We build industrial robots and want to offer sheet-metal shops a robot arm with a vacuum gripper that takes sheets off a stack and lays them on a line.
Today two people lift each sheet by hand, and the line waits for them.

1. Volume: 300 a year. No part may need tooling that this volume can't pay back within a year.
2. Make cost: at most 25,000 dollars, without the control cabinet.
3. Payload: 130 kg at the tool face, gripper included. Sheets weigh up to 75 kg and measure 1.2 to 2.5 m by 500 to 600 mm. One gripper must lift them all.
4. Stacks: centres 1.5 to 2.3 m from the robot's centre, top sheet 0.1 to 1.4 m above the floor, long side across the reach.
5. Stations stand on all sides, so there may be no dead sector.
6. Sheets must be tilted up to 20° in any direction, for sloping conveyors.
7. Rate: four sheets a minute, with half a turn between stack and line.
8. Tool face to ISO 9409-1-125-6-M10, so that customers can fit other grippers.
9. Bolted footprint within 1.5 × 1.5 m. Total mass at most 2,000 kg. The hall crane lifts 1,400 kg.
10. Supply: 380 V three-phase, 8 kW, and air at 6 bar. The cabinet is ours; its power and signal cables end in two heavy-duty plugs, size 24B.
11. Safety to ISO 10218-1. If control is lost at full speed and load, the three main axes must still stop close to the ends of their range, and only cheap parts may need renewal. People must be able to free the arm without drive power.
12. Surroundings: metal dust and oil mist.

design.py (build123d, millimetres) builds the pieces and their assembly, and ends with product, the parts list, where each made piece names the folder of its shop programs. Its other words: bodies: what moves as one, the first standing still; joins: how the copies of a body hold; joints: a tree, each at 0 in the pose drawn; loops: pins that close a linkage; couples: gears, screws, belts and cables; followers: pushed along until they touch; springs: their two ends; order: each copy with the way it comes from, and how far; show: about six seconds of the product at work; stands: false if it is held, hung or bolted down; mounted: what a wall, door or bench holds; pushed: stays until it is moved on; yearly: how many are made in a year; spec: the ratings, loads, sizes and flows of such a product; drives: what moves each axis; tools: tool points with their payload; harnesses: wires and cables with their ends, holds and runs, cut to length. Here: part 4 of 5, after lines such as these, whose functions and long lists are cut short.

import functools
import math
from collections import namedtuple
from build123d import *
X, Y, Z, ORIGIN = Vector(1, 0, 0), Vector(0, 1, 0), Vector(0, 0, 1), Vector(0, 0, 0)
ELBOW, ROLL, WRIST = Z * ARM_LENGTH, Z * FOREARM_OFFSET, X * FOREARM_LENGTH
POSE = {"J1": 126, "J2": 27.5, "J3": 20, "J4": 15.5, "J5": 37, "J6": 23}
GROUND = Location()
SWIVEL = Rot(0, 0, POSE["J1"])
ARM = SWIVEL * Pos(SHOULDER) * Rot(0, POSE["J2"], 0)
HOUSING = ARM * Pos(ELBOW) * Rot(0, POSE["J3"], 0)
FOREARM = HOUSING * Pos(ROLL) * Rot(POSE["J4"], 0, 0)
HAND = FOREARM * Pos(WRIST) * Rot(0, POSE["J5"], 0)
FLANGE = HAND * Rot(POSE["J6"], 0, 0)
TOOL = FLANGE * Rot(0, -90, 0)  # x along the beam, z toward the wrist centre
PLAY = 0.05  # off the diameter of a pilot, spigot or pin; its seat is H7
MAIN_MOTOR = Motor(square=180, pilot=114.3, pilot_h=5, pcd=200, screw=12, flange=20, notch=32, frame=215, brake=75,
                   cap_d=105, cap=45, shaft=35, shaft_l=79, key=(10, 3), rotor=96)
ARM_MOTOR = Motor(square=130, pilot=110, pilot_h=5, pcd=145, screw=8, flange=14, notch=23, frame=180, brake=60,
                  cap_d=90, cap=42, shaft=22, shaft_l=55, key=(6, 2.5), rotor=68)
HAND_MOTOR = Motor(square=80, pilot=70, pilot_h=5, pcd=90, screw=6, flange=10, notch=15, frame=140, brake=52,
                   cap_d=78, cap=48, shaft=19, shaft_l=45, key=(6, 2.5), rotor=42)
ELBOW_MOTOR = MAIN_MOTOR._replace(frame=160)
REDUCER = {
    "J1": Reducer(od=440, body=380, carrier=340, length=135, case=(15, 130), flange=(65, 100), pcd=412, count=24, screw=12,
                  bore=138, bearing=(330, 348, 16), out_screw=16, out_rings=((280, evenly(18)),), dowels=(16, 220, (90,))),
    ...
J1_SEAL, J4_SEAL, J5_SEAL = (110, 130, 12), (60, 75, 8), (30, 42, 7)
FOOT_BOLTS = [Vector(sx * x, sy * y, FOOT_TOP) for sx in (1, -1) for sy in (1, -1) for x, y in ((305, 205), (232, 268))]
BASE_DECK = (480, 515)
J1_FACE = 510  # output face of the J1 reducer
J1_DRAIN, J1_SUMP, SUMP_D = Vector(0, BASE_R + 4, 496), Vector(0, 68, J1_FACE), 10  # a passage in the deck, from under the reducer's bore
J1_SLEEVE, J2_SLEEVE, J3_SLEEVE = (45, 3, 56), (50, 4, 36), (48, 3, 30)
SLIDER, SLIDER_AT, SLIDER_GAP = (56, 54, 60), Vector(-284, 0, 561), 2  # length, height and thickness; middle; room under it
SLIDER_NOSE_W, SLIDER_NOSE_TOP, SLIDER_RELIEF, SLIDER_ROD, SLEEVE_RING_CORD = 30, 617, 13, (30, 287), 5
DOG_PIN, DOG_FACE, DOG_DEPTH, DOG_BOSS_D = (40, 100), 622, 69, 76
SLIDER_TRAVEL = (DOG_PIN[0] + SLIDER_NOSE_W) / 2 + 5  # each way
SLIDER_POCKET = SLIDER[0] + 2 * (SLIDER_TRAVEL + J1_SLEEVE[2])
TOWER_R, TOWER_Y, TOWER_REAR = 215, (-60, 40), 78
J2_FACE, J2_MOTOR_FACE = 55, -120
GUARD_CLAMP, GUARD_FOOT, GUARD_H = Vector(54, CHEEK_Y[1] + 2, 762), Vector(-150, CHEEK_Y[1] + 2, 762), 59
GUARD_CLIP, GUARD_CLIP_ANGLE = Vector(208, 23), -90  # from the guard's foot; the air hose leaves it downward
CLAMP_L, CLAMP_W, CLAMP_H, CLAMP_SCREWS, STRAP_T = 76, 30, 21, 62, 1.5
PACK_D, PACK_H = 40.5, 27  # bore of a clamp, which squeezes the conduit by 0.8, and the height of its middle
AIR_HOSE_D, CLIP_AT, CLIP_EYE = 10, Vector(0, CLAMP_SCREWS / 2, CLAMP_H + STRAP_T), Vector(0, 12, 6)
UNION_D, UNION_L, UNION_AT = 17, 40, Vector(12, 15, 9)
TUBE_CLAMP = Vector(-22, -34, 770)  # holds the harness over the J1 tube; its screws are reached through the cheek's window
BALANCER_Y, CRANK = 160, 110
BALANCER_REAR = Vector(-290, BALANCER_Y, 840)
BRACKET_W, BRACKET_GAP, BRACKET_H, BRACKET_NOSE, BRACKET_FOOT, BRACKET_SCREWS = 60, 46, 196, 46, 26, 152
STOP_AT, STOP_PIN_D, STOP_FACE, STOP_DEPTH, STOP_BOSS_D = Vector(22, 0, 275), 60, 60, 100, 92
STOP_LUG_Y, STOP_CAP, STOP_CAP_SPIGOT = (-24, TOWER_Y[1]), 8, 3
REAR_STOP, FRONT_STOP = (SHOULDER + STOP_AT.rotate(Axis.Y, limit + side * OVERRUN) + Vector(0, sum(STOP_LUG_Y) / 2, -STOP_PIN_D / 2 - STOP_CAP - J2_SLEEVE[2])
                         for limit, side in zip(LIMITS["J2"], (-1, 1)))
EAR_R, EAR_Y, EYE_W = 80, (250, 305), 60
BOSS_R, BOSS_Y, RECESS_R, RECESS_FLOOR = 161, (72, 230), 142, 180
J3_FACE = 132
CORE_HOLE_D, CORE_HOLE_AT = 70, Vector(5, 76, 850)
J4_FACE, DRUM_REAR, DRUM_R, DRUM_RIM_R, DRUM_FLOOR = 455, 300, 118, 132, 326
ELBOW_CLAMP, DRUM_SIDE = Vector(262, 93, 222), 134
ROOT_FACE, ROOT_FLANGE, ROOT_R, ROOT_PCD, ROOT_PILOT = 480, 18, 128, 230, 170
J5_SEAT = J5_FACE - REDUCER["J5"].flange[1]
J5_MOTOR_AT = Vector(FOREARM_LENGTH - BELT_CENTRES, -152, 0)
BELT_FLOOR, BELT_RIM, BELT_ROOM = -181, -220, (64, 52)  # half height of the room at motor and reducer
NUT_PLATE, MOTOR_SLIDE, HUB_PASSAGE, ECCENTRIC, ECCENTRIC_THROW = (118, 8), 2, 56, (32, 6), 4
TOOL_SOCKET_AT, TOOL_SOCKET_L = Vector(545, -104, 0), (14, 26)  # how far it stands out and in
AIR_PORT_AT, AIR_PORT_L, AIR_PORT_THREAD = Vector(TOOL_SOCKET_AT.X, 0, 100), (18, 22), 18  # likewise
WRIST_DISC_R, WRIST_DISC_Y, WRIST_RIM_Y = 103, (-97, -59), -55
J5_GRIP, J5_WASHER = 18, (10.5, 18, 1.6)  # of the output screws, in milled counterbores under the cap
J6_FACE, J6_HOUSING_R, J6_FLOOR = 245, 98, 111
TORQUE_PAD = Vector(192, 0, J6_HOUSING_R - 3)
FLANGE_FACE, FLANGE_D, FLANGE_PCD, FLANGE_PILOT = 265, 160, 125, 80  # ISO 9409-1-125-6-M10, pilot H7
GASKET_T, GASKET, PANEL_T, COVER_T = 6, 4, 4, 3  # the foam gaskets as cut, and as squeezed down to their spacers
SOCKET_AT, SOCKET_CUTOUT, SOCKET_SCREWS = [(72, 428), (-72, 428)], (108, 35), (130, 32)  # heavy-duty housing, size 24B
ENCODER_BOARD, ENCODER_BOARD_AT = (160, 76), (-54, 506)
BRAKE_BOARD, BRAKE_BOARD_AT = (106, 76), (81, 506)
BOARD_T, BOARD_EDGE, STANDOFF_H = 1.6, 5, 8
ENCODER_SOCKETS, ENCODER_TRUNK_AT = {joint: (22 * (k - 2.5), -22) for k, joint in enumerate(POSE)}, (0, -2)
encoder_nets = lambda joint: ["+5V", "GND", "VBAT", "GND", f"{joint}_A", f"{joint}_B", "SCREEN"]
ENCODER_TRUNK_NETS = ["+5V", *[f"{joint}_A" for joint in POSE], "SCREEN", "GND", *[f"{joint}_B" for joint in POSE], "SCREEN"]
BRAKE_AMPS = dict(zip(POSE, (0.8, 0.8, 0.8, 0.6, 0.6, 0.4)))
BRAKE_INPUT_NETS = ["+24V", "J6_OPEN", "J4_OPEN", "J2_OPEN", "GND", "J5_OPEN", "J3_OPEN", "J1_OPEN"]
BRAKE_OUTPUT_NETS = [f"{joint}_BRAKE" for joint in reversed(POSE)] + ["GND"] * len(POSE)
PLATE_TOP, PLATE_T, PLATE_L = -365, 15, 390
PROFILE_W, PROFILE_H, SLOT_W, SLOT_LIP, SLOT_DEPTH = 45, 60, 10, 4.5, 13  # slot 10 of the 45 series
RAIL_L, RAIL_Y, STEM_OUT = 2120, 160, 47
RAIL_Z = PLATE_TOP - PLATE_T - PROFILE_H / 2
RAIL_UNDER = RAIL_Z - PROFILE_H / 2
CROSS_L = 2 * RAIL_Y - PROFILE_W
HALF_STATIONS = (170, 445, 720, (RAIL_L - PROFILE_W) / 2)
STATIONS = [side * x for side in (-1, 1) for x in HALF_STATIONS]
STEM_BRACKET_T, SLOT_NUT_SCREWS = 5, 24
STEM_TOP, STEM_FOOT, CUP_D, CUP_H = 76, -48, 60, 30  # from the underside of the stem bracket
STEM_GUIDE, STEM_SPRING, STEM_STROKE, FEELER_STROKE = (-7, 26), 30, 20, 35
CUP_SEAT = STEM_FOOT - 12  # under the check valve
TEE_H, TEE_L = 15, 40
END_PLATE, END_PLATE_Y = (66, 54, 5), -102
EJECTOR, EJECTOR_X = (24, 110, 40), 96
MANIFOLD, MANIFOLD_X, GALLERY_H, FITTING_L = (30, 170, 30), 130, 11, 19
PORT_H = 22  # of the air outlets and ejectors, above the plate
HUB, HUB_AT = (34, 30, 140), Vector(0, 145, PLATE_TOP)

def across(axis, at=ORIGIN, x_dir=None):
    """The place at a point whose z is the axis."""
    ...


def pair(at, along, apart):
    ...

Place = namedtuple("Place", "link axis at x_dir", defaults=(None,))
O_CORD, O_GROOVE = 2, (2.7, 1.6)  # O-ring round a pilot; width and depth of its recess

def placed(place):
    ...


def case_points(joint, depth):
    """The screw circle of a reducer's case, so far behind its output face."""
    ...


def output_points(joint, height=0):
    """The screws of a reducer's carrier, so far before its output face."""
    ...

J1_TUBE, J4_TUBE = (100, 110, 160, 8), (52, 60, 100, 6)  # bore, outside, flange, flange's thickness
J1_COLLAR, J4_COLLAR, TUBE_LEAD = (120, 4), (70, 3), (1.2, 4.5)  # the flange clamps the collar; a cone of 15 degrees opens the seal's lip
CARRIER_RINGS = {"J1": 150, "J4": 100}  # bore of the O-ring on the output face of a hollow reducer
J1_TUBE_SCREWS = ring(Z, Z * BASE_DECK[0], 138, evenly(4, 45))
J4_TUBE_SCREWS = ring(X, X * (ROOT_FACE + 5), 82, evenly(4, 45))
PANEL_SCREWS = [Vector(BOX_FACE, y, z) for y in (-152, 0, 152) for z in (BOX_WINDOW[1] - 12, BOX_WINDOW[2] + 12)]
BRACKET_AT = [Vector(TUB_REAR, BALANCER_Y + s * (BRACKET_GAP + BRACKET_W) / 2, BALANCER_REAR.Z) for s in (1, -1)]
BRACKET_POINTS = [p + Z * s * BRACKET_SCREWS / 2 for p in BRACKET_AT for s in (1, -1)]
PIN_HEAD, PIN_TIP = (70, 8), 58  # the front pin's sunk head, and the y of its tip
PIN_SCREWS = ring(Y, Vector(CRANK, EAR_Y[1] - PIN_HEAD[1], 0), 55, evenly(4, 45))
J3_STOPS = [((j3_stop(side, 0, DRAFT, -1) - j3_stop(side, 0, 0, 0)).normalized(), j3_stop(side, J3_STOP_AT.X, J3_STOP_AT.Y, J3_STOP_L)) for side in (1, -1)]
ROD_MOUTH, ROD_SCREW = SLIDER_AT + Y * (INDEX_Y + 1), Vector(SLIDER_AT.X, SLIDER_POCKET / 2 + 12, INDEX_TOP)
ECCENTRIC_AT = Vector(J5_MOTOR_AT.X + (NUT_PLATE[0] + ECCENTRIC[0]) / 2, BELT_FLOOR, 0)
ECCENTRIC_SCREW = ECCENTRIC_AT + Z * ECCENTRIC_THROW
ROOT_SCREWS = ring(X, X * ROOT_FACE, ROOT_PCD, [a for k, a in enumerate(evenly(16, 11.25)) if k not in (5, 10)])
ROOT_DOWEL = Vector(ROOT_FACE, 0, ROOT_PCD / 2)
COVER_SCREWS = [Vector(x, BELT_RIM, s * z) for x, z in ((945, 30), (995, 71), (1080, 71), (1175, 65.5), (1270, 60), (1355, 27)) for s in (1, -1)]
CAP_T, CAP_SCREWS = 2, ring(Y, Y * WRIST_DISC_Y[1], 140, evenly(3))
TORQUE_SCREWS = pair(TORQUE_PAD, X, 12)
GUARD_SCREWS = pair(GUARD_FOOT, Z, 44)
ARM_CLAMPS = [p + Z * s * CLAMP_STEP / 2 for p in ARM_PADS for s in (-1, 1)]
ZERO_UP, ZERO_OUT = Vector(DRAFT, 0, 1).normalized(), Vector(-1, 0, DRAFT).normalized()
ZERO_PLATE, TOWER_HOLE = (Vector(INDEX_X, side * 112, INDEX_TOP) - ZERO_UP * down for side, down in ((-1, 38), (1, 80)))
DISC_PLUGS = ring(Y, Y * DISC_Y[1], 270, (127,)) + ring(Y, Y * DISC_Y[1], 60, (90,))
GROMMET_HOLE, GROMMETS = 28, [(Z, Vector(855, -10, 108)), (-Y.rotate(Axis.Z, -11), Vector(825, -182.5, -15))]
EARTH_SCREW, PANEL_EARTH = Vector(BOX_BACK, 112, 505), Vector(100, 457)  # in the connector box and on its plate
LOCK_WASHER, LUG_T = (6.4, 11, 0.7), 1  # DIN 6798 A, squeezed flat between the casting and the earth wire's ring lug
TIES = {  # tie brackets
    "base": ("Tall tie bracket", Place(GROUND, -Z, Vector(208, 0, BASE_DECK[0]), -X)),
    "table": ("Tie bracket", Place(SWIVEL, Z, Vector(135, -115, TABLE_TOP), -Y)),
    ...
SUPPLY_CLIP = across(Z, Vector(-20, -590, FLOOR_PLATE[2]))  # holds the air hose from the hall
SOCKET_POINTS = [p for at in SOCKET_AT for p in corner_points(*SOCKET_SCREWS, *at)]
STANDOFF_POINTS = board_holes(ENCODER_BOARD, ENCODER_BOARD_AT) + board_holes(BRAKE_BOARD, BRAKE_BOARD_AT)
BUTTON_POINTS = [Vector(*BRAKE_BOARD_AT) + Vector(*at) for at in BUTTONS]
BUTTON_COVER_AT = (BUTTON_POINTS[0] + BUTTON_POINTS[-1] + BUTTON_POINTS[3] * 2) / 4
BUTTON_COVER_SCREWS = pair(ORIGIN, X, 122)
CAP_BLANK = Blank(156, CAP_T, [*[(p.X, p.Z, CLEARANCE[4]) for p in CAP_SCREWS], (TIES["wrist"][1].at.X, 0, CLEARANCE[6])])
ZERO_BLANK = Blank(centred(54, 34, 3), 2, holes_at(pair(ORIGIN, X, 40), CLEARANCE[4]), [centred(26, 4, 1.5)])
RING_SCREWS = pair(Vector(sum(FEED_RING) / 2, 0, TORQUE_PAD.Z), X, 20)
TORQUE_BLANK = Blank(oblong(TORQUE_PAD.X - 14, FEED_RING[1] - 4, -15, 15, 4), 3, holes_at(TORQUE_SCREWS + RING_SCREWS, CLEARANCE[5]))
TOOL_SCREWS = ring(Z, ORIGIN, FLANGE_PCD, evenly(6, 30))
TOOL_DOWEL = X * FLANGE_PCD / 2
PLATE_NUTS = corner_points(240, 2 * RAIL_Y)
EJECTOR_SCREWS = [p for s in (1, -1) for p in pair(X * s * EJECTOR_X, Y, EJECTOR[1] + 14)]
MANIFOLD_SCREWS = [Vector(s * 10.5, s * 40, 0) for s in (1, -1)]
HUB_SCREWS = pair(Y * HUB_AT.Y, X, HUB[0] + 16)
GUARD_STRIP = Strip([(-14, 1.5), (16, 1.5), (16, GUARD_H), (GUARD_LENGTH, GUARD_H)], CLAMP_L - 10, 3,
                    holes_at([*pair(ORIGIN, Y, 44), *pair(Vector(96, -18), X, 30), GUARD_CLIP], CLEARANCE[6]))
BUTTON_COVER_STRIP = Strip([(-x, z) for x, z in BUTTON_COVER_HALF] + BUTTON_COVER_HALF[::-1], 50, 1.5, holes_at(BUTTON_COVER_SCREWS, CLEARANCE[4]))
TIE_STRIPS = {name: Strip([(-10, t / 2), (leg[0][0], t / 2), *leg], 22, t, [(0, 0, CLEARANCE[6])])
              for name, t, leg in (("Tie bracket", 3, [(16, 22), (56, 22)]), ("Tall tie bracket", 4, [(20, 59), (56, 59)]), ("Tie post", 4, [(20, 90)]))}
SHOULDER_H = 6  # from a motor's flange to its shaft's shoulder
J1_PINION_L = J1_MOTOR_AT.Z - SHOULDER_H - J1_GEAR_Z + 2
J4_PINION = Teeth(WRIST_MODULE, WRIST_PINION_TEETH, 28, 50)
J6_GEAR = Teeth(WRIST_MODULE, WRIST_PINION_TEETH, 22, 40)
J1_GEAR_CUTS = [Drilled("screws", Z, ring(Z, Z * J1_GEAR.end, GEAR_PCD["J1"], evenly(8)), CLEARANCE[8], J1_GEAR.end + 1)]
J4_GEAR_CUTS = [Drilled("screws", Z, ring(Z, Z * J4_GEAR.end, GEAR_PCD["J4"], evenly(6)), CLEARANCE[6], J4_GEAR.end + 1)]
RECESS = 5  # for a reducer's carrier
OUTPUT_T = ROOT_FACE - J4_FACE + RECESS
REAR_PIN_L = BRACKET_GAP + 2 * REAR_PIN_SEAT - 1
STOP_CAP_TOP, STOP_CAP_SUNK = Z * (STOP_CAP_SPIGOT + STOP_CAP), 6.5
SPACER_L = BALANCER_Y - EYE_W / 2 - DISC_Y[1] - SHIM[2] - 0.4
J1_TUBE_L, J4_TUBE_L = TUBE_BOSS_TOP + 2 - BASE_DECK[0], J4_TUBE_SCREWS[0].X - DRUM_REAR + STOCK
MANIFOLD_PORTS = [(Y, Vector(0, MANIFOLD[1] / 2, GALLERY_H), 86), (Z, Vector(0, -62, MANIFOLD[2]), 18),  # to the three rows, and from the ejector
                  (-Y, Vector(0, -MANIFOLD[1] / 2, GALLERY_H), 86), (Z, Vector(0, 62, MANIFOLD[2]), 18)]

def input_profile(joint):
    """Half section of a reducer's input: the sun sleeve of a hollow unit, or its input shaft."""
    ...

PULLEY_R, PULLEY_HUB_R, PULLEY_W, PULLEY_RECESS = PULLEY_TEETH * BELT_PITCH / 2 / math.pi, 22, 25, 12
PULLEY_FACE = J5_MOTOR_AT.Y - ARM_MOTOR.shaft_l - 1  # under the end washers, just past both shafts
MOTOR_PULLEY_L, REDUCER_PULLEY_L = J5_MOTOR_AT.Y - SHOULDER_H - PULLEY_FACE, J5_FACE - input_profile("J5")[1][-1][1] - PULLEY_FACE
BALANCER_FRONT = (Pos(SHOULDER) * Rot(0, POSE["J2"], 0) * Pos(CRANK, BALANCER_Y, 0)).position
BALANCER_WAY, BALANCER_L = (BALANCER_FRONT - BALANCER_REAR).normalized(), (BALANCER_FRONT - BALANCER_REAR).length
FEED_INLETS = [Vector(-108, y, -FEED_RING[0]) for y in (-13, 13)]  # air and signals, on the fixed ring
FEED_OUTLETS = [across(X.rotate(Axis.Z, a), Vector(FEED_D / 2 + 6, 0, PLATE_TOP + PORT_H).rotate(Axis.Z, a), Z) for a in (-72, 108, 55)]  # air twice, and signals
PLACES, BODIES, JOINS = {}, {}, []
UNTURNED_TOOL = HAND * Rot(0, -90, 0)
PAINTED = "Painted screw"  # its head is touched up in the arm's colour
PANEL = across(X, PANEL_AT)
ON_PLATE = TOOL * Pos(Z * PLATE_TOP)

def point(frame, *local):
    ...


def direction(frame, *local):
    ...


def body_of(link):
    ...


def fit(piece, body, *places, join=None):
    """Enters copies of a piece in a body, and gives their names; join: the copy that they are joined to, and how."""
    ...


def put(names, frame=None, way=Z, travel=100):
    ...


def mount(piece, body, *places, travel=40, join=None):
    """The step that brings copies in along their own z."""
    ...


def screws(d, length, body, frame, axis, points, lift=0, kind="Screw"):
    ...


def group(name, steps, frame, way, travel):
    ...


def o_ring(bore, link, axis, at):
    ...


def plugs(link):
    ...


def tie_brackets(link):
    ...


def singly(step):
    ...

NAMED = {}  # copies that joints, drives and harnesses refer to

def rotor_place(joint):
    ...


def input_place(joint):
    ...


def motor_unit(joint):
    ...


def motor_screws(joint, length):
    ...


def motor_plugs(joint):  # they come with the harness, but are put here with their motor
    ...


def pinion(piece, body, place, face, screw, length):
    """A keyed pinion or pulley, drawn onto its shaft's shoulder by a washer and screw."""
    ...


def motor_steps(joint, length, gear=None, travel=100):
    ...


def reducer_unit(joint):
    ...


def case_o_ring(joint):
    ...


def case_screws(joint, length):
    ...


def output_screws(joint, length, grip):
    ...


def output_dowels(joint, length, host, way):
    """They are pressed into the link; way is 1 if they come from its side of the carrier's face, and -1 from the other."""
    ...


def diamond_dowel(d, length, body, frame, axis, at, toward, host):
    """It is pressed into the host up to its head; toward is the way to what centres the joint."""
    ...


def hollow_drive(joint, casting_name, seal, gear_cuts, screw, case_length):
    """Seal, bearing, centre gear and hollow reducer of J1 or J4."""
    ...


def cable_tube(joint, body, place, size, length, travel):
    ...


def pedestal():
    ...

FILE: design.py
def trailing_stop():
    sleeves = []
    for side in (-1, 1):
        place = across(-Y * side, SLIDER_AT + Y * side * SLIDER_POCKET / 2)
        sleeve = fit("J1 crush sleeve", "ground", place)
        rings = fit("Sleeve ring", "ground", *[place * Pos(p) for p in pair(Z * J1_SLEEVE[2] / 2, -Z, J1_SLEEVE[2] - 2 * SLEEVE_RING_CORD)], join=(*sleeve, "press"))
        JOINS.extend([name, "Slider rod-1", "press"] for name in rings)  # they keep the sleeve centred on the rod, with room for its folds
        sleeves += group(f"stop sleeve {len(sleeves) // 2 + 1}", [put(sleeve), put(rings, place, Z, J1_SLEEVE[2])], GROUND, Z, 60)
    return [*sleeves, put(fit("Stop slider", "stop slider", across(X, SLIDER_AT - Vector(SLIDER[2] / 2, SLIDER_TRAVEL))), GROUND, Z, 60),
            mount("Slider rod", "ground", across(Y, ROD_MOUTH - Y * (SLIDER_ROD[1] + 2)), travel=SLIDER_ROD[1] + 10),
            mount("Set screw", "ground", Pos(ROD_SCREW.X, ROD_SCREW.Y, SLIDER_AT.Z + (SLIDER_ROD[0] - PLAY) / 2 + 10), travel=15)]


def capped_stops(joint, sleeve, body, *lugs):
    caps = [place * Pos(Z * (sleeve[2] - STOP_CAP_SPIGOT)) for place in lugs]
    return [mount(f"{joint} crush sleeve", body, *lugs, travel=15), mount("Stop cap", body, *caps, travel=15),
            mount("Screw M6x50", body, *[place * Pos(STOP_CAP_TOP - Z * STOP_CAP_SUNK) for place in caps], travel=52)]


def shoulder_stops():
    return capped_stops("J2", J2_SLEEVE, "swivel", *[SWIVEL * Pos(p) for p in (REAR_STOP, FRONT_STOP)])


def elbow_stops():
    return [step for axis, at in J3_STOPS for step in capped_stops("J3", J3_SLEEVE, "elbow", HOUSING * across(axis, at, Y.cross(axis)))]


def turntable():
    steps = [put(fit("Swivel", "swivel", SWIVEL)), *plugs(SWIVEL), *shoulder_stops(),
             mount("Dog pin", "swivel", SWIVEL * across(-Z, Vector(SLIDER_AT.X, 0, DOG_FACE + DOG_DEPTH)), travel=DOG_DEPTH + 15, join=("Swivel-1", "press")),
             *hollow_drive("J1", "Swivel-1", J1_SEAL, J1_GEAR_CUTS, (8, 30), 55),
             o_ring(CARRIER_RINGS["J1"], GROUND, -Z, Z * (J1_FACE - O_GROOVE[1])),
             *group("base", [put(fit("Base", "ground", GROUND)), output_dowels("J1", 40, "Base-1", -1), mount("Drain plug", "ground", across(Y, J1_DRAIN), travel=15),
                             *trailing_stop()], GROUND, -Z, 120),
             output_screws("J1", 55, J1_FACE - BASE_DECK[0]), o_ring(J1_TUBE[1], GROUND, -Z, Z * (BASE_DECK[0] + J1_COLLAR[1])),
             *cable_tube("J1", "ground", Pos(Z * BASE_DECK[0]), J1_TUBE, J1_TUBE_L, 420), screws(6, 20, "ground", GROUND, -Z, J1_TUBE_SCREWS, J1_TUBE[3]),
             *tie_brackets(GROUND), *tie_brackets(SWIVEL)]
    return [*group("turntable", steps, GROUND, Z, 100), *singly(mount("Washer M20", "ground", *[Pos(p - Z * 2) for p in FOOT_BOLTS])),
            *singly(screws(20, 70, "ground", GROUND, Z, FOOT_BOLTS, 1)), mount("Zero plate", "ground", across(ZERO_OUT, ZERO_PLATE, ZERO_UP)),
            screws(4, 8, "ground", GROUND, ZERO_OUT, pair(ZERO_PLATE, ZERO_UP, 40), ZERO_BLANK.thickness),
            *motor_steps("J1", 35, ("J1 pinion", J1_PINION_L - 16, 12, 120), 220)]


def shoulder():
    unit = REDUCER["J2"]
    arm = [put(fit("Lower arm", "lower arm", ARM)), mount("Core plug", "lower arm", ARM * across(-Y, CORE_HOLE_AT), join=("Lower arm-1", "press")),
           put(fit("Stop pin", "lower arm", ARM * across(Y, STOP_AT + Y * STOP_LUG_Y[0]), join=("Lower arm-1", "press")), ARM, -Y, STOP_DEPTH + 15),
           output_dowels("J2", 40, "Lower arm-1", -1),
           mount("Painted plug", "lower arm", *[ARM * across(Y, p) for p in DISC_PLUGS]), put(reducer_unit("J2"), ARM, -Y, 40),
           screws(16, 120, "lower arm", ARM, -Y, output_points("J2", 45 - unit.length))]
    return [case_o_ring("J2"), *group("lower arm", arm, SWIVEL, Y, 200), screws(12, 80, "swivel", SWIVEL, -Y, case_points("J2", J2_FACE - TOWER_Y[0] - 3), kind=PAINTED),
            *motor_steps("J2", 35)]


def balancer():
    """It is pinned without pressure, and charged afterwards."""
    front, rear = (SWIVEL * Plane(at, x_dir=BALANCER_WAY, z_dir=BALANCER_WAY.cross(Y)).location for at in (BALANCER_FRONT, BALANCER_REAR))
    unit = fit("Balancer cylinder", "balancer cylinder", front) + fit("Balancer rod", "balancer rod", rear)
    spacers = [ARM * across(Y * s, Vector(CRANK, BALANCER_Y + s * (EYE_W / 2 + 0.2), 0)) for s in (1, -1)]
    brackets = [SWIVEL * across(-Y * s, at + Y * s * BRACKET_W / 2) for at, s in zip(BRACKET_AT, (1, -1))]
    return [{"put": unit, "path": [point(SWIVEL, x, 0, z) for x, z in ((-15, 135), (-135, 55), (-400, 300))]}, put(fit("Eye spacer", "lower arm", *spacers), ARM, X - Z, 150),
            put(fit("Shim ring", "lower arm", *[place * Pos(Z * SPACER_L) for place in spacers]), ARM, X - Z, 150),
            put(fit("Front pin", "lower arm", ARM * across(-Y, Vector(CRANK, EAR_Y[1] + 2, 0))), ARM, Y, 260),
            screws(5, 20, "lower arm", ARM, Y, PIN_SCREWS, PIN_HEAD[1] + 2),
            mount("Rear pin", "swivel", SWIVEL * across(Y, BALANCER_REAR - Y * REAR_PIN_L / 2), travel=120),
            *[put(fit("Balancer bracket", "swivel", place), place, -Z, 80) for place in brackets],
            screws(16, 50, "swivel", SWIVEL, -X, BRACKET_POINTS, BRACKET_FOOT, PAINTED)]


def elbow():
    steps = [put(fit("Elbow housing", "elbow", HOUSING)), *plugs(HOUSING),
             *tie_brackets(HOUSING), *elbow_stops(),
             *hollow_drive("J4", "Elbow housing-1", J4_SEAL, J4_GEAR_CUTS, (6, 30), 40),
             o_ring(CARRIER_RINGS["J4"], FOREARM, X, X * (J4_FACE + O_GROOVE[1])),
             mount("J4 output flange", "forearm", FOREARM * across(X, X * (J4_FACE - RECESS))), output_dowels("J4", 20, "J4 output flange-1", 1),
             output_screws("J4", 35, OUTPUT_T - 11), o_ring(J4_TUBE[1], FOREARM, X, X * (J4_TUBE_SCREWS[0].X - J4_COLLAR[1])),
             *cable_tube("J4", "forearm", FOREARM * across(-X, X * J4_TUBE_SCREWS[0].X), J4_TUBE, J4_TUBE_L, 210),
             screws(5, 16, "forearm", FOREARM, X, J4_TUBE_SCREWS, J4_TUBE[3]),
             diamond_dowel(8, 20, "forearm", FOREARM, X, ROOT_DOWEL, -Z, "J4 output flange-1"),
             *motor_steps("J4", 25, ("J4 pinion", J4_PINION.end, 8, 20), 80),
             case_o_ring("J3"), put(reducer_unit("J3"), HOUSING, Y, 170), case_screws("J3", 45), *motor_steps("J3", 35)]
    return [*group("elbow", steps, ARM, -Y, 250), output_dowels("J3", 60, "Lower arm-1", 1), output_screws("J3", 55, RECESS_FLOOR - J3_FACE - 13)]

def wrist():
    gear = input_place("J6") * across(-Z, -Z * input_profile("J6")[1][-1][1])
    return [*group("wrist body", [put(fit("Wrist body", "wrist", HAND)), output_dowels("J5", 20, "Wrist body-1", -1)], HAND, Y, 250),
            mount("Hardened washer", "wrist", *[HAND * across(Y, p) for p in output_points("J5", J5_GRIP)], travel=20), output_screws("J5", 35, J5_GRIP + J5_WASHER[2]),
            mount("Wrist cap", "wrist", HAND * across(Y, Y * WRIST_DISC_Y[1])), screws(4, 10, "wrist", HAND, Y, CAP_SCREWS, CAP_BLANK.thickness), *plugs(HAND),
            *tie_brackets(HAND), case_o_ring("J6"),
            *group("J6 reducer", [put(reducer_unit("J6")), *pinion("J6 gear", "J6 input", gear, J6_GEAR.end, 6, 16)], HAND, X, 110), case_screws("J6", 30),
            *motor_steps("J6", 20, ("J6 gear", J6_GEAR.end, 6, 16), 60),
            mount("Tool flange", "tool", FLANGE * across(X, X * (J6_FACE - RECESS))), output_dowels("J6", 20, "Tool flange-1", 1),
            output_screws("J6", 25, FLANGE_FACE - J6_FACE - 9),
            diamond_dowel(10, 20, "tool", TOOL, -Z, TOOL_DOWEL - Z * FLANGE_FACE, -X, "Tool flange-1")]


def forearm():
    """It is bolted on while it is still empty, so that a long driver passes through it."""
    washers = [put(fit("Washer M10", "forearm", FOREARM * across(X, p + X * ROOT_FLANGE)), FOREARM, p - X * ROOT_FACE, 30) for p in ROOT_SCREWS]
    return [put(fit("Forearm", "forearm", FOREARM), FOREARM, X, 60), *washers, *singly(screws(10, 40, "forearm", FOREARM, X, ROOT_SCREWS, ROOT_FLANGE + 2, PAINTED)),
            *plugs(FOREARM), *tie_brackets(FOREARM), mount("Tool socket", "forearm", FOREARM * across(-Y, TOOL_SOCKET_AT)), mount("Air port", "forearm", FOREARM * Pos(AIR_PORT_AT)),
            *[mount("Grommet", "forearm", FOREARM * across(way, at), travel=15, join=("Forearm-1", "press")) for way, at in GROMMETS],
            mount("J5 input seal", "forearm", FOREARM * across(Y, WRIST + Y * (J5_SEAT - 22 - J5_SEAL[2])), join=("Forearm-1", "press")),
            case_o_ring("J5"), put(reducer_unit("J5"), FOREARM, Y), case_screws("J5", 40), *wrist()]


def belt_drive():
    driving, driven = rotor_place("J5") * across(-Z, -Z * SHOULDER_H), input_place("J5") * across(-Z, -Z * input_profile("J5")[1][-1][1])
    belt = FOREARM * across(Y, Vector(J5_MOTOR_AT.X, PULLEY_FACE - PULLEY_RECESS + PULLEY_W / 2, 0))
    return [put(motor_unit("J5"), FOREARM, Y, 300), mount("Nut plate", "forearm", FOREARM * across(-Y, Vector(J5_MOTOR_AT.X, BELT_FLOOR, 0)), travel=50),
            motor_screws("J5", 55), *motor_plugs("J5"),
            mount("Belt eccentric", "forearm", FOREARM * across(-Y, ECCENTRIC_AT, Z)), screws(6, 20, "forearm", FOREARM, -Y, [ECCENTRIC_SCREW], ECCENTRIC[1]),
            *pinion("Motor pulley", "J5 rotor", driving, MOTOR_PULLEY_L, 8, 20), *pinion("Belt pulley", "J5 input", driven, REDUCER_PULLEY_L, 8, 20),
            {"put": fit("Toothed belt", "forearm", belt), "in_place": "wound"},  # hooked over the motor's pulley, and slid onto the other, which has no flanges
            mount("Cover gasket", "forearm", FOREARM * across(-Y, Y * (BELT_RIM + (GASKET_T - GASKET) / 2))),
            mount("Gasket spacer M5", "forearm", *[FOREARM * across(-Y, p) for p in COVER_SCREWS]),
            mount("Belt cover", "forearm", FOREARM * across(-Y, Y * (BELT_RIM - GASKET))),
            screws(5, 16, "forearm", FOREARM, -Y, COVER_SCREWS, GASKET + COVER_T)]


def slot_mounted(piece, places, thickness):
    """Plates that two screws and a slot nut hold on a profile; their z points away from it."""
    return [mount(piece, "tool", *places, travel=20),
            mount("Screw M8x16", "tool", *[place * Pos(p) for place in places for p in pair(Z * thickness, X, SLOT_NUT_SCREWS)], travel=20)]


def stem_rows(side):
    """The stem brackets of one half of the beam, row by row from the middle outward; the cup at the very middle stands in for one that the sheet sensor displaces."""
    under = lambda x, y, turn: TOOL * Pos(x, y, RAIL_UNDER) * Rot(0, 0, turn) * Rot(0, 180, 0)
    xs = [side * x for x in HALF_STATIONS]
    return [[under(x, RAIL_Y, 0) for x in ([0, *xs[1:]] if side < 0 else xs)], [under(x, 0, -90 * side) for x in xs], [under(x, -RAIL_Y, 180) for x in xs]]


def stem_at(bracket):
    """Where a stem stands under its bracket, in the tool's frame."""
    return (TOOL.inverse() * bracket * Pos(0, STEM_OUT, STEM_BRACKET_T)).position


SENSOR_BRACKET = TOOL * Pos(-HALF_STATIONS[0], RAIL_Y, RAIL_UNDER) * Rot(0, 180, 0)
HALVES = {1: ON_PLATE, -1: ON_PLATE * Rot(0, 0, 180)}


def gripper():
    rows = {(side, k): row for side in HALVES for k, row in enumerate(stem_rows(side))}
    brackets = [place for row in rows.values() for place in row]
    stems = {f"cup {k}": TOOL * Pos(stem_at(place)) for k, place in enumerate(brackets, 1)}
    on_stems = lambda piece, z: [name for body, place in stems.items() for name in fit(piece, body, place * Pos(Z * z))]
    sensor, end_plate = TOOL * Pos(stem_at(SENSOR_BRACKET)), TOOL * across(-X, Vector(-RAIL_L / 2, END_PLATE_Y, RAIL_Z))
    slot_nuts = lambda places: fit("Slot nut", "tool", *[place * Pos(-Z * SLOT_LIP) for place in places])
    in_cross = rows[1, 1] + rows[-1, 1] + [end_plate]
    in_rails = [place for (_, k), row in rows.items() if k != 1 for place in row] + [SENSOR_BRACKET] + [ON_PLATE * Pos(p - Z * PLATE_T) for p in PLATE_NUTS]
    bolts = lambda s: fit("Central bolt", "tool", *[TOOL * across(Y * s, Vector(x, s * (CROSS_L / 2 + SLOT_LIP), RAIL_Z)) for x in STATIONS])
    steps = [put(fit("Rail", "tool", TOOL * Pos(0, RAIL_Y, RAIL_Z))), put(bolts(1), TOOL, X, RAIL_L),
             put(fit("Cross member", "tool", *[TOOL * Pos(x, 0, RAIL_Z) * Rot(0, 0, 90) for x in STATIONS]), TOOL, -Y, 30),
             put(slot_nuts(in_cross), TOOL, -Y, CROSS_L), put(bolts(-1), TOOL, -Y, 30), put(fit("Rail", "tool", TOOL * Pos(0, -RAIL_Y, RAIL_Z)), TOOL, X, RAIL_L),
             put(slot_nuts(in_rails), TOOL, X, RAIL_L + 50), *slot_mounted("Stem bracket", brackets + [SENSOR_BRACKET], STEM_BRACKET_T),
             *slot_mounted("End plate", [end_plate], END_PLATE[2]), mount("Gripper plate", "tool", ON_PLATE * Pos(-Z * PLATE_T)),
             screws(8, 25, "tool", ON_PLATE, Z, [p for at in PLATE_NUTS for p in pair(at, X, SLOT_NUT_SCREWS)]),
             mount("Dowel 10x20", "tool", ON_PLATE * Pos(TOOL_DOWEL - Z * 10), join=("Gripper plate-1", "press")),
             diamond_dowel(10, 20, "tool", ON_PLATE, Z, -TOOL_DOWEL, X, "Gripper plate-1"),
             put(fit("Stem guide", "tool", *stems.values()) + on_stems("Cup stem", 0) + on_stems("Stem spring", STEM_GUIDE[0] - STEM_SPRING), TOOL, -Z),
             put(fit("Sheet sensor", "tool", sensor) + fit("Sheet feeler", "feeler", sensor), TOOL, -Z),
             mount("Stem nut", "tool", *[place * Pos(Z * STEM_BRACKET_T) for place in (*stems.values(), sensor)], travel=90),
             put(on_stems("Check valve", STEM_FOOT), TOOL, -Z, 20), put(on_stems("Cup holder", CUP_SEAT) + on_stems("Suction cup", CUP_SEAT), TOOL, -Z, 20)]
    NAMED["stems"], NAMED["sensor"], cups = stems, sensor, iter(stems.items())
    for side, k in rows:
        NAMED["row", side, k] = []
        for n, piece in enumerate(["Stem tee"] * (len(HALF_STATIONS) - 1) + ["Stem elbow"]):
            body, place = next(cups)
            top = place * Pos(Z * STEM_TOP) * Rot(0, 0, 90 - 90 * side + 90 * ((k, n) == (1, 0)))  # beside the manifold, the tee lies across to take a loop of hose
            NAMED["row", side, k].append((*fit(piece, body, top), top))
    manifolds = [half * Pos(X * MANIFOLD_X) for half in HALVES.values()]
    steps += [put([name for side, k in rows for name, _ in NAMED["row", side, k]], TOOL, Z, 15),
              mount("Vacuum manifold", "tool", *manifolds), mount("Screw M4x40", "tool", *[place * Pos(p + Z * MANIFOLD[2]) for place in manifolds for p in MANIFOLD_SCREWS], travel=45),
              *[mount("Hose fitting", "tool", place * across(axis, at), travel=12) for place in manifolds for axis, at, _ in MANIFOLD_PORTS],
              mount("Ejector", "tool", *[half * Pos(X * EJECTOR_X) for half in HALVES.values()]), mount("Signal hub", "tool", TOOL * Pos(HUB_AT)),
              screws(4, 16, "tool", ON_PLATE, Z, EJECTOR_SCREWS + HUB_SCREWS, 5)]
    return [put(fit("Feed rotor", "tool", TOOL) + fit("Feed ring", "wrist", UNTURNED_TOOL), TOOL, -Z, 30), *group("gripper", steps, TOOL, -Z, 150),
            screws(10, 130, "tool", ON_PLATE, -Z, TOOL_SCREWS, PLATE_T), mount("Torque arm", "wrist", HAND * Pos(Z * TORQUE_PAD.Z), travel=20),
            screws(5, 10, "wrist", HAND, Z, TORQUE_SCREWS + RING_SCREWS, TORQUE_BLANK.thickness),
            {"put": fit("Spiral hose", "tool", *HALVES.values(), join=("Feed rotor-1", "press")), "in_place": "threaded"}]  # push-in collets grip it


CLAMPS = {"tube": Place(SWIVEL, Y, TUBE_CLAMP, Z), "cheek": Place(SWIVEL, Y, GUARD_CLAMP, X),
          **{f"arm {k + 1}": Place(ARM, Y, at, Z) for k, at in enumerate(ARM_CLAMPS)}, "elbow": Place(HOUSING, Z, ELBOW_CLAMP, X)}
CLIPPED = {"arm 1": "Hose clip", "arm 4": "Hose clip", "elbow": "Hose union"}  # clamps that also carry the air hose
GUARD = SWIVEL * across(Y, GUARD_FOOT)
CHEEK_CLIP = GUARD * Pos(GUARD_CLIP + Z * (GUARD_H + GUARD_STRIP.thickness / 2)) * Rot(0, 0, GUARD_CLIP_ANGLE)


def dress():
    steps = [mount("Clamp saddle", body_of(clamp.link), placed(clamp)) for clamp in CLAMPS.values()]
    for name, clamp in CLAMPS.items():
        place, body, heads = placed(clamp), body_of(clamp.link), pair(Z * CLIP_AT.Z, Y, CLAMP_SCREWS)
        steps.append(mount("Clamp strap", body, place * across(Z, Z * CLAMP_H, Y)))
        NAMED["clamp", name] = steps[-1]["put"][0]
        if name in CLIPPED:
            steps.append(mount(CLIPPED[name], body, place * Pos(CLIP_AT)))
            NAMED["clip", name], heads[0] = steps[-1]["put"][0], CLIP_AT + Z
        steps.append(screws(6, 35, body, place, Z, heads))
    steps += [mount("Hose clip", "ground", SUPPLY_CLIP), screws(6, 12, "ground", SUPPLY_CLIP, Z, [Z])]
    NAMED["clip", "floor"] = steps[-2]["put"][0]
    guard = [put(fit("Cable guard", "swivel", GUARD)), mount("Hose clip", "swivel", CHEEK_CLIP), screws(6, 12, "swivel", CHEEK_CLIP, Z, [Z]),
             mount("Nut M6", "swivel", CHEEK_CLIP * across(-Z, -Z * GUARD_STRIP.thickness), travel=10)]
    NAMED["clip", "cheek"] = guard[1]["put"][0]
    return [*steps, *group("cable guard", guard, GUARD, Z, 40), screws(6, 12, "swivel", SWIVEL, Y, GUARD_SCREWS, GUARD_STRIP.thickness)]


ENCODER_BOARD_PLACE = PANEL * Pos(*ENCODER_BOARD_AT, -STANDOFF_H) * Rot(0, 180, 0)
BRAKE_BOARD_PLACE = PANEL * Pos(*BRAKE_BOARD_AT, -STANDOFF_H - BOARD_T)


def earth_point(place):
    """The paint is masked here, and the ring lug lies between washer and head."""
    return [mount("Lock washer", "ground", place), mount("Earth screw", "ground", place * Pos(Z * (LOCK_WASHER[2] + LUG_T)))]


def connector_panel():
    cover = PANEL * Pos(BUTTON_COVER_AT + Z * PANEL_T)
    frame = [*earth_point(across(X, EARTH_SCREW)), mount("Connector gasket", "ground", PANEL * Pos(-Z * (GASKET + GASKET_T) / 2)),
             mount("Gasket spacer M6", "ground", *[across(X, p) for p in PANEL_SCREWS])]
    steps = [put(fit("Connector plate", "ground", PANEL)), mount("Base socket", "ground", *[PANEL * Pos(*at, PANEL_T) for at in SOCKET_AT]),
             screws(4, 8, "ground", PANEL, Z, SOCKET_POINTS, PANEL_T + 4), mount("Standoff", "ground", *[PANEL * across(-Z, p) for p in STANDOFF_POINTS]),
             put(fit("Encoder board", "ground", ENCODER_BOARD_PLACE) + fit("Brake release board", "ground", BRAKE_BOARD_PLACE), PANEL, -Z, 30),
             screws(3, 6, "ground", PANEL, -Z, STANDOFF_POINTS, STANDOFF_H + BOARD_T), *earth_point(PANEL * across(-Z, PANEL_EARTH))]
    return [*frame, *group("connector panel", steps, PANEL, Z, 60), screws(6, 16, "ground", GROUND, X, PANEL_SCREWS, GASKET + PANEL_T),
            mount("Button cap", "ground", *[PANEL * Pos(p + Z * PANEL_T) for p in BUTTON_POINTS], travel=9, join=("Connector plate-1", "press")),
            mount("Button cover", "ground", cover), screws(4, 6, "ground", cover, Z, BUTTON_COVER_SCREWS, BUTTON_COVER_STRIP.thickness)]


ORDER = [*pedestal(), *turntable(), *shoulder(), *balancer(), *elbow(), *forearm(), *gripper(), *dress(), *belt_drive(), *connector_panel()]


# ================================================================ wiring and air
# The controller cabinet (380 V, three phases, 8 kW) holds the mains fuses, the six servo drives, the fused 24 V and 5 V supplies and the two-channel
# stop circuit, which cuts the drives and lets the brakes close. Its cables end at the two base sockets.
#   Power socket   U V W PE of each drive, 400 V: J1 and J2 13 A (39 peak), J3 12 A (36), J4 and J5 5.5 A (17), J6 3 A (9), to the motors' power plugs
#                  24 V 4 A and six brake outputs, through the brake release board and its 5 A fuse to the same plugs; under their cover,
#                  an axis's key opens its brake only while the enabling key is held too
#                  The two PE terminals of its frame, which meet first, go to the earth screws of the base and of the connector plate
#   Signal socket  5 V 0.6 A and six RS-485 pairs, through the encoder board, which adds 3.6 V from its cells and earths the screens, to the encoder plugs
#                  24 V 0.3 A, two outputs and three inputs, screened, through the tool socket, slip ring and hub to the ejectors and the sheet sensor
#   Air            6 bar from the hall, along the arm and through J4 to the forearm's air port; from there through the rotary feed-through to the two
#                  ejectors, each of which serves twelve cups; a check valve shuts off each cup that the sheet leaves uncovered
# All wires and jackets that lie beside the motors' phases are insulated for 600 V.
MOTOR_WIRES = {"J1": (2.5, 13), "J2": (2.5, 13), "J3": (2.5, 12), "J4": (1, 5.5), "J5": (1, 5.5), "J6": (0.75, 3)}  # mm2, amps
PHASES = {"U": "brown", "V": "black", "W": "grey", "PE": "green-yellow"}
POWER_PINS = {"U": 1, "PE": 2, "W": 3, "V": 4, "brake +": "A", "brake -": "B"}  # the usual servo insert, 3 + PE + 4: contact 2 leads, and is bonded to the shell
CORES = ["white", "brown", "green", "yellow", "grey", "pink", "blue"]  # DIN 47100
ROBOT_WIRE = "flex PTFE 600 V"
J4_COIL_X, J4_COIL_R, J4_COIL_PITCH, J4_COIL_TURNS = 630, 64, 31, 5  # a turn more or less leaves it a radius of 53 to 80
CONDUIT_IN = 80  # from the clamp down into the J1 tube
LAST_SADDLE = f"Clamp saddle-{len(CLAMPS)}"
WRIST_TIES = ("forearm", "J5", "wrist")  # brackets that carry the arm's harness on one side and the tool's on the other
TOOL_NETS = ["TOOL_24V", "TOOL_0V", "SUCTION", "BLOW_OFF", "VACUUM_1", "VACUUM_2", "SHEET", "SCREEN"]


def led(frame, *points):
    return [point(frame, *p) for p in points]


def end(on, by, place, **more):
    return {"on": on, "by": by, "at": point(place, ORIGIN), "out": direction(place, Z), **more}


def tied(name, r, aside=0):
    """A cable tie round a bundle of this radius and the last leg of its bracket."""
    piece, tie = TIES[name]
    (x0, z0), (x1, z1) = TIE_STRIPS[piece].path[-2:]
    along = Vector(x1 - x0, 0, z1 - z0).normalized()
    at = Vector(x1, aside, z1) - along * 12 + Vector(along.Z, 0, along.X) * (r + TIE_STRIPS[piece].thickness / 2)
    return {"tie": NAMED["tie", name], "at": point(placed(tie), at), "along": direction(placed(tie), along)}


def covered(cover, *via):
    return {"via": list(via), "cover": cover}


def cores(nets, amps, first=1):
    return [[net, str(first + k), str(k + 1), "bare" if net == "SCREEN" else CORES[k % 8], amps * (net != "SCREEN")] for k, net in enumerate(nets)]


def arm_ends():
    ends = {"brakes in": {"board": "Brake release board-1", "ref": "J1"}, "brakes out": {"board": "Brake release board-1", "ref": "J2"},
            "trunk": {"board": "Encoder board-1", "ref": "J7"},
            "base earth": end("Earth screw-1", "ring M6", across(-Y, EARTH_SCREW + X * LOCK_WASHER[2]), row=direction(GROUND, X)),
            "plate earth": end("Earth screw-2", "ring M6", PANEL * across(X, PANEL_EARTH - Z * LOCK_WASHER[2]), row=direction(PANEL, -Z)),
            "tool": end("Tool socket-1", "lead", FOREARM * across(Y, TOOL_SOCKET_AT + Y * TOOL_SOCKET_L[1]), fitted_in_place=True),
            "union": union_end(-1), "air port": end("Air port-1", "fitting", FOREARM * across(-Z, AIR_PORT_AT - Z * AIR_PORT_L[1]), fitted_in_place=True)}
    for k, (name, at) in enumerate(zip(("power", "signal"), SOCKET_AT), 1):
        ends[name] = end("Connector plate-1", "heavy-duty 46", PANEL * across(-Z, Vector(*at, PANEL_T - 14)), drawn=f"Base socket-{k}", amps=16,
                         keyed="coding pins", fitted_in_place=True)
    for joint in POSE:
        ends[f"{joint} line"] = {"board": "Encoder board-1", "ref": joint, "keyed": "axis number on a sleeve"}
        for use in ("power", "encoder"):
            plug, (size, _, length), place = NAMED[use, joint]
            ends[f"{joint} {use}"] = end(NAMED["sockets", joint], f"M{size} 8", place * Pos(Z * (length - 10)), drawn=plug, keyed="coded insert")
    return ends


def clamped(use, name, at):
    place = placed(CLAMPS[name])
    return {"by": NAMED[use, name], "at": point(place, at), "along": direction(place, X)}


def union_end(side):
    return end("Hose union-1", "fitting", placed(CLAMPS["elbow"]) * across(X * side, CLIP_AT + UNION_AT + X * side * UNION_L / 2), fitted_in_place=True)


def arm_holds():
    return {**{name: tied(name, r) for name, r in (("base", 12), ("table", 10), ("elbow motors", 6.5), ("J4", 9))},
            **{name: tied(name, r, r + 2) for name, r in zip(WRIST_TIES, (9, 5, 5))}, **{name: clamped("clamp", name, Z * PACK_H) for name in CLAMPS},
            "conduit mouth": {"at": point(placed(CLAMPS["tube"]), -CONDUIT_IN, 0, PACK_H), "along": direction(SWIVEL, Z)},
            "hose joins": {"at": point(HOUSING, 176, 48, 246), "along": direction(HOUSING, -10, -7, -4)}}


def arm_runs():
    sleeve, conduit = "black sleeve", "white conduit 31"
    coil = [Vector(J4_COIL_X + J4_COIL_PITCH * a / 360, 0, -J4_COIL_R).rotate(Axis.X, a) - Y * (10 + a / 100) for a in range(0, 360 * J4_COIL_TURNS + 1, 45)]
    return [
        # behind the connector plate, with slack to draw it 130 mm off and tilt it down for the cells
        covered("ties", "base", 340, [215, 20, 395], [225, 85, 385], [270, 100, 415], [290, 62, 440], "power"),
        ["base", 340, [215, -20, 395], [225, -85, 385], [270, -100, 415], [290, -62, 440], "signal"],
        ["power", 280, [300, 25, 440], [275, 10, 490], [265, 55, 515], "base earth"], ["power", 130, [318, 100, 435], [330, 128, 452], "plate earth"],
        covered("ties", "power", 170, [290, 100, 455], "brakes in"), ["signal", 220, [285, -85, 430], [270, -65, 475], "trunk"],
        covered("ties", "base", 390, [215, 10, 380], [290, 0, 378], [300, -5, 425], [275, 40, 470], "brakes out"),
        *[["base", 390, [225, -10, 378], [305, -25, 385], [275, (ENCODER_BOARD_AT[0] - x) / 2, 450], point(ENCODER_BOARD_PLACE, x, y, 45), f"{joint} line"]
          for joint, (x, y) in ENCODER_SOCKETS.items()],
        # The wires hang in a sleeved loop in the closed pedestal, and so have 530 mm along J1 to twist in. Inside the cable tube they enter a conduit,
        # which is clamped over the tube's mouth, so that nothing moves beyond it; a branch goes to the two motors on the swivel
        covered(sleeve, "base", 1120, [122, 0, 370], [140, 0, 250], [128, 0, 130], [64, 0, 80], [2, 0, 160], point(SWIVEL, -12, -4, 560), "conduit mouth"),
        covered("black conduit 31", "conduit mouth", CONDUIT_IN, "tube"),
        covered("black conduit 16", "tube", 328, *led(SWIVEL, (-10, -8, 816), (40, -16, 826), (93, -34, 790), (122, -65, 762), (135, -115, 747)), "table"),
        covered(sleeve, "table", 360, *led(SWIVEL, (135, -215, 780), (125, -180, 950)), "J1 power"),
        ["table", 375, *led(SWIVEL, (135, -230, 780), (122, -205, 950)), "J1 encoder"],
        covered(sleeve, "table", 305, *led(SWIVEL, (190, -210, 760), (300, -250, 830)), "J2 power"),
        ["table", 270, *led(SWIVEL, (175, -220, 760), (260, -265, 830)), "J2 encoder"],
        # under the balancer, and up the outside of the lower arm
        covered("black conduit 23", "tube", 555, *led(SWIVEL, (-50, 5, 850), (-105, 50, 845), (-128, 110, 785), (-115, 180, 760), (-55, 248, 760)), "cheek"),
        covered(conduit, "cheek", 790, *led(SWIVEL, (280, 290, 755), (445, 328, 845), (460, 328, 1030)), "arm 1", 90, "arm 2", 542, "arm 3", 90, "arm 4",
                900, *led(HOUSING, (100, 290, -110), (213, 260, -33), (373, 250, 170), (380, 160, 260)), "elbow"),
        # over the J4 motor to the two motors on the elbow
        covered(sleeve, "elbow", 545, *led(HOUSING, (190, 50, 255), (200, -30, 255), (290, -110, 255), (350, -180, 215), (325, -202, 165)), "elbow motors"),
        covered(sleeve, "elbow motors", 115, "J4 power"), ["elbow motors", 125, "J4 encoder"],
        covered(sleeve, "elbow motors", 365, *led(HOUSING, (215, -195, 110), (190, -130, 20), (135, -110, -20)), "J3 power"),
        ["elbow motors", 315, *led(HOUSING, (210, -185, 110), (175, -135, 50), (130, -125, 28)), "J3 encoder"],
        # Wires and hose go in one sleeve through J4 into a coil in the forearm, which winds a turn up or down as J4 goes round, so that neither is wrung
        ["union", 135, point(HOUSING, 212, 115, 264), "hose joins"],
        covered("grey sleeve", "elbow", 106, "hose joins", 148, *led(HOUSING, (150, 34, 212), (172, 14, 172)), "J4",
                2720, point(HOUSING, 300, 8, 160), *led(FOREARM, (490, 0, 0), (575, -38, -22), *coil, (815, 0, -50), (835, -55, -40)), "forearm"),
        # Beyond the coil they turn with the forearm: back to its socket and port, to the J5 motor, and across J5
        ["forearm", 505, *led(FOREARM, (900, -91, -34), (912, -102, -5), (885, -125, 12), (780, -135, 0), (640, -95, 0), (575, -50, 0)), "tool"],
        ["forearm", 575, *led(FOREARM, (915, -92, -25), (925, -108, 12), (880, -125, 45), (780, -125, 35), (650, -95, 20), (575, -40, 25)), "air port"],
        covered(sleeve, "forearm", 160, "J5 power"), ["forearm", 150, "J5 encoder"],
        covered(sleeve, "forearm", 345, *led(FOREARM, (950, -107, -76), (1040, -135, -76), (1100, -139, -60)), "J5",
                335, *led(FOREARM, (1140, -25, 7), (1230, -30, 7)), "wrist"),
        covered(sleeve, "wrist", 190, *led(HAND, (65, 0, -35), (45, 45, -60)), "J6 power"), ["wrist", 180, *led(HAND, (60, -5, -35), (40, 35, -60)), "J6 encoder"],
    ]


def arm_harness():
    wires = [[net, f"power.{25 + k}", f"brakes in.{k + 1}", f"0.5 mm2 {ROBOT_WIRE} " + {"+24V": "red", "GND": "blue"}.get(net, "white"), 4 if k % 4 == 0 else 0.8]
             for k, net in enumerate(BRAKE_INPUT_NETS)]
    wires += [["PE", "power.PE", f"{name} earth.1", "2.5 mm2 green-yellow"] for name in ("base", "plate")]
    cables = [{"kind": "7x2x0.14 screened cable", "from": "signal", "to": "trunk", "cores": cores(ENCODER_TRUNK_NETS, 0.6)},
              {"kind": "7x0.14 screened robot cable", "from": "signal", "to": "tool", "cores": cores(TOOL_NETS, 0.3, 21)},
              {"kind": "black PU hose", "d": AIR_HOSE_D, "from": "union", "to": "air port"}]
    for k, (joint, (mm2, amps)) in enumerate(MOTOR_WIRES.items()):
        coil = BRAKE_OUTPUT_NETS.index(f"{joint}_BRAKE") + 1
        wires += [[phase if phase == "PE" else f"{joint}_{phase}", f"power.{4 * k + pin}", f"{joint} power.{POWER_PINS[phase]}", f"{mm2} mm2 {ROBOT_WIRE} {colour}", amps * (phase != "PE")]
                  for pin, (phase, colour) in enumerate(PHASES.items(), 1)]
        wires += [[f"{joint}_BRAKE", f"brakes out.{coil}", f"{joint} power.{POWER_PINS['brake +']}", f"0.5 mm2 {ROBOT_WIRE} red", BRAKE_AMPS[joint]],
                  ["GND", f"brakes out.{coil + 6}", f"{joint} power.{POWER_PINS['brake -']}", f"0.5 mm2 {ROBOT_WIRE} blue", BRAKE_AMPS[joint]]]
        cables.append({"kind": "3x2x0.14 screened robot cable", "from": f"{joint} line", "to": f"{joint} encoder", "cores": cores(encoder_nets(joint), 0.1)})
    return {"name": "Arm", "after": LAST_SADDLE, "ends": arm_ends(), "holds": arm_holds(), "runs": arm_runs(), "wires": wires, "cables": cables}


def air_supply():
    """The hose from the hall to the union on the elbow. It is clipped to the floor plate at the middle of J1's travel,
    and its loop, sleeved against chafing, lies half a turn round the base at either limit."""
    ends = {"hall": {"by": "open", "at": point(SUPPLY_CLIP, -100, -130, -15), "out": direction(SUPPLY_CLIP, Y), "fitted_in_place": True}, "union": union_end(1)}
    holds = {**{name: clamped("clip", name, CLIP_AT + CLIP_EYE) for name in ("arm 1", "arm 4")},
             **{name: {"by": NAMED["clip", name], "at": point(clip, CLIP_EYE), "along": direction(clip, X)} for name, clip in (("floor", SUPPLY_CLIP), ("cheek", CHEEK_CLIP))}}
    runs = [["hall", 200, "floor"],
            covered("black sleeve", "floor", 2100, [100, -555, 38], [310, -530, 38], [410, -500, 38], [440, -435, 38], [350, -375, 38], [0, -410, 40],
                    [-190, -510, 150], [-260, -560, 395], [-270, -460, 510], [-295, -300, 645], point(SWIVEL, 45, 320, 670), "cheek"),
            ["cheek", 680, *led(SWIVEL, (125, 322, 780), (240, 345, 800), (365, 355, 865), (440, 358, 1000)), "arm 1", 722, point(ARM, 45, 335, 640), "arm 4",
             780, *led(HOUSING, (150, 265, -100), (235, 225, -10), (340, 215, 160), (345, 170, 235)), "union"]]
    return {"name": "Air supply", "after": LAST_SADDLE, "ends": ends, "holds": holds, "runs": runs,
            "cables": [{"kind": "black PU hose", "d": AIR_HOSE_D, "from": "hall", "to": "union"}]}


def tool_harness():
    """The gripper's hose and cable, from the forearm's air port and tool socket."""
    ends = {"port": end("Air port-1", "fitting", FOREARM * Pos(AIR_PORT_AT + Z * AIR_PORT_L[0]), fitted_in_place=True),
            "air inlet": end("Feed ring-1", "fitting", UNTURNED_TOOL * Pos(FEED_INLETS[0]), fitted_in_place=True),
            "socket": end("Tool socket-1", "M12 8", FOREARM * across(-Y, TOOL_SOCKET_AT - Y * TOOL_SOCKET_L[0])),
            "slip ring": end("Feed ring-1", "M8 8", UNTURNED_TOOL * Pos(FEED_INLETS[1]))}
    holds = {name: tied(name, 9, -5) for name in WRIST_TIES}
    runs = [["port", 730, *led(FOREARM, (570, 0, 180), (651, 0, 218), (752, 0, 236), (826, -4, 205), (855, -10, 100), (845, -15, 45), (808, -45, 5), (810, -78, -40)), "forearm"],
            ["socket", 545, *led(FOREARM, (560, -188, -25), (600, -195, -75), (660, -200, -103), (742, -220, -85), (815, -235, -30), (825, -180, -15),
                                 (825, -120, -30)), "forearm"],
            covered("ties", "forearm", 345, *led(FOREARM, (950, -85, -76), (1040, -108, -76), (1100, -122, -50)), "J5",
                    335, *led(FOREARM, (1140, -10, -6), (1230, -14, -6)), "wrist"),
            *[["wrist", 340, *led(HAND, (68, y, -50), (85, y, -105), (160, y, -115)), name] for name, y in (("air inlet", -35), ("slip ring", -20))]]
    cables = [{"kind": "7x0.14 red screened robot cable", "from": "socket", "to": "slip ring", "cores": cores(TOOL_NETS, 0.3)},
              {"kind": "black PU hose", "d": AIR_HOSE_D, "from": "port", "to": "air inlet"}]
    return {"name": "Tool", "after": LAST_SADDLE, "ends": ends, "holds": holds, "runs": runs, "cables": cables}


def lead(name, kind, d, start, finish, *way):
    """A single hose or ready-made cable."""
    return {"name": name, "ends": {"a": start, "b": finish}, "runs": [["a", *way, "b"]], "cables": [{"kind": kind, "d": d, "from": "a", "to": "b"}]}


def hub_port(side, z):
    return end("Signal hub-1", "M8 5", TOOL * across(X * side, HUB_AT + Vector(side * HUB[0] / 2, 0, z)), keyed="numbered ports")

def gripper_leads():
    leads = [lead("Hub cable", "7x0.14 black sensor cable", 4.6, end("Feed rotor-1", "lead", TOOL * FEED_OUTLETS[2]), {**hub_port(1, 22), "by": "M8 8"},
                  125, point(ON_PLATE, 85, 125, 22)),
             lead("Sensor cable", "3x0.14 black sensor cable", 3.5, end("Sheet sensor-1", "lead", TOOL * Pos(stem_at(SENSOR_BRACKET) + Z * 30)), hub_port(-1, 110),
                  250, point(ON_PLATE, -150, 200, 70))]
    for k, (side, half) in enumerate(HALVES.items()):
        ejector, (width, length, height) = f"Ejector-{k + 1}", EJECTOR
        *feeds, inlet = [end(f"Hose fitting-{4 * k + n}", "fitting", half * Pos(X * MANIFOLD_X) * across(axis, at + axis * FITTING_L))
                         for n, (axis, at, _) in enumerate(MANIFOLD_PORTS, 1)]
        leads += [lead(f"Vacuum hose {k + 1}", "orange PU hose", 8, end(ejector, "fitting", half * across(Y, Vector(EJECTOR_X, length / 2, PORT_H))), inlet,
                       185, *led(half, (112, 115, 40), (126, 95, 84))),
                  lead(f"Ejector cable {k + 1}", "5x0.14 black sensor cable", 4, end(ejector, "lead", half * across(X, Vector(EJECTOR_X + width / 2 - 2, -10, height - 5))),
                       hub_port(side, 80), 300, *led(ON_PLATE, (side * 175, 40, 55), (side * 150, 135, 80)))]
        loops = [[290, *led(half, (135, -80, 105), (180, -130, 85), (213, -85, 20))], [320, *led(half, (245, 75, 11), (330, 50, 11), (420, 5, 11))]]
        for row, start in enumerate(feeds[::side]):  # each hose from the manifold is bowed, so that it follows its stem's stroke
            for n, (name, top) in enumerate(NAMED["row", side, row]):
                finish = end(name, "fitting", top * across(-X, Vector(-TEE_L / 2, 0, TEE_H)))
                way = [round(math.dist(start["at"], finish["at"]) * 1.01)]
                if row == 1 and n < len(loops):
                    way = loops[n]
                elif not n:
                    way = [335, *led(ON_PLATE, (-135, 190, 25), (-40, 207, 55), (45, 207, 50))] if (side, row) == (-1, 0) else [140]
                leads.append(lead(f"Cup hose {12 * k + 4 * row + n + 1}", "orange PU hose", 8, start, finish, *way))
                start = end(name, "fitting", top * across(X, Vector(TEE_L / 2, 0, TEE_H)))
    return leads


HARNESSES = [arm_harness(), air_supply(), tool_harness(), *gripper_leads()]


# ================================================================ parts list
YELLOW, BLACK, ORANGE = "#f5ab0c paint", "black paint", "#ee6412 rubber"
IRON, STEEL, SHEET, ALUMINIUM, GEAR_STEEL = "ductile iron", "mild steel S235", "steel DC01", "aluminium 6061-T6", "case-hardening steel 16MnCr5"
MADE = [
    (IRON, YELLOW, ["Base", "Swivel", "Lower arm", "Elbow housing", "Wrist body"]),  # EN-GJS-500-7, as cast: it yields at 320 MPa
    ("aluminium A356", YELLOW, ["Forearm"]),
    (STEEL, "#3c3a38 paint", ["Floor plate"]),
    (STEEL, BLACK, ["Pedestal top", "Long wall", "Short wall"]),
    (STEEL, YELLOW, ["Balancer bracket"]),
    (STEEL, "zinc steel", ["J1 tube flange", "J4 tube flange", "Nut plate", "Belt eccentric"]),
    ("structural steel S355", "blackened steel", ["Stop slider"]),
    (SHEET, YELLOW, ["Connector plate", "Button cover", "Belt cover"]),
    (SHEET, BLACK, ["Wrist cap", "Cable guard", "Torque arm"]),
    (SHEET, "zinc steel", [*TIE_STRIPS, "Clamp strap", "Zero plate"]),
    ("foam", "black rubber", ["Connector gasket", "Cover gasket"]),
    (GEAR_STEEL, "ground steel", ["J1 centre gear", "J1 pinion", "J4 centre gear", "J4 pinion", "J6 gear"]),
    ("steel C45", YELLOW, ["J4 output flange"]),
    ("steel C45", "blackened steel", ["J1 cable tube", "J4 cable tube", "Tool flange", "Eye spacer"]),
    ("alloy steel 42CrMo4", "blackened steel", ["Front pin", "Rear pin", "Stop pin", "Stop cap", "Dog pin", "Slider rod"]),
    ("acetal (POM)", "black plastic", ["Clamp saddle"]),
    ("aluminium 6063-T6", "anodised aluminium", ["Rail", "Cross member", "J1 crush sleeve"]),
    ("aluminium 6063-T6", YELLOW, ["J2 crush sleeve", "J3 crush sleeve"]),
    (ALUMINIUM, "anodised aluminium", ["Stem bracket", "End plate", "Vacuum manifold"]),
    (ALUMINIUM, "black anodised aluminium", ["Gripper plate"]),
    ("FR4", "green plastic", ["Encoder board", "Brake release board"]),
]
MOTOR_DATA = {  # sizes, rating, grams
    "Main motor": (MAIN_MOTOR, "5 kW, 24 N m, 72 N m peak, 2000/3000 rpm, 13 A, brake 50 N m", 28000),
    "Elbow motor": (ELBOW_MOTOR, "4.5 kW, 21.5 N m, 64 N m peak, 2000/3000 rpm, 12 A, brake 45 N m", 23000),
    "Arm motor": (ARM_MOTOR, "2 kW, 9.6 N m, 29 N m peak, 2000/3000 rpm, 5.5 A, brake 15 N m", 10000),
    "Hand motor": (HAND_MOTOR, "1 kW, 3.2 N m, 9.6 N m peak, 3000/5000 rpm, 3 A, brake 4 N m", 4200)}
REDUCER_DATA = {  # ratio, rated and tilting N m; grams of case, carrier, input and one main bearing
    "J1": (35.6, 3140, 20500, (26000, 48000, 3600, 1000)), "J2": (250, 7000, 15000, (15500, 63000, 1600, 1400)), "J3": (236, 4400, 8800, (11000, 38000, 1500, 750)),
    "J4": (36.75, 980, 4400, (6000, 10400, 1600, 750)), "J5": (102, 1000, 2700, (3800, 8200, 550, 230)), "J6": (141, 410, 1600, (2000, 3700, 500, 180))}
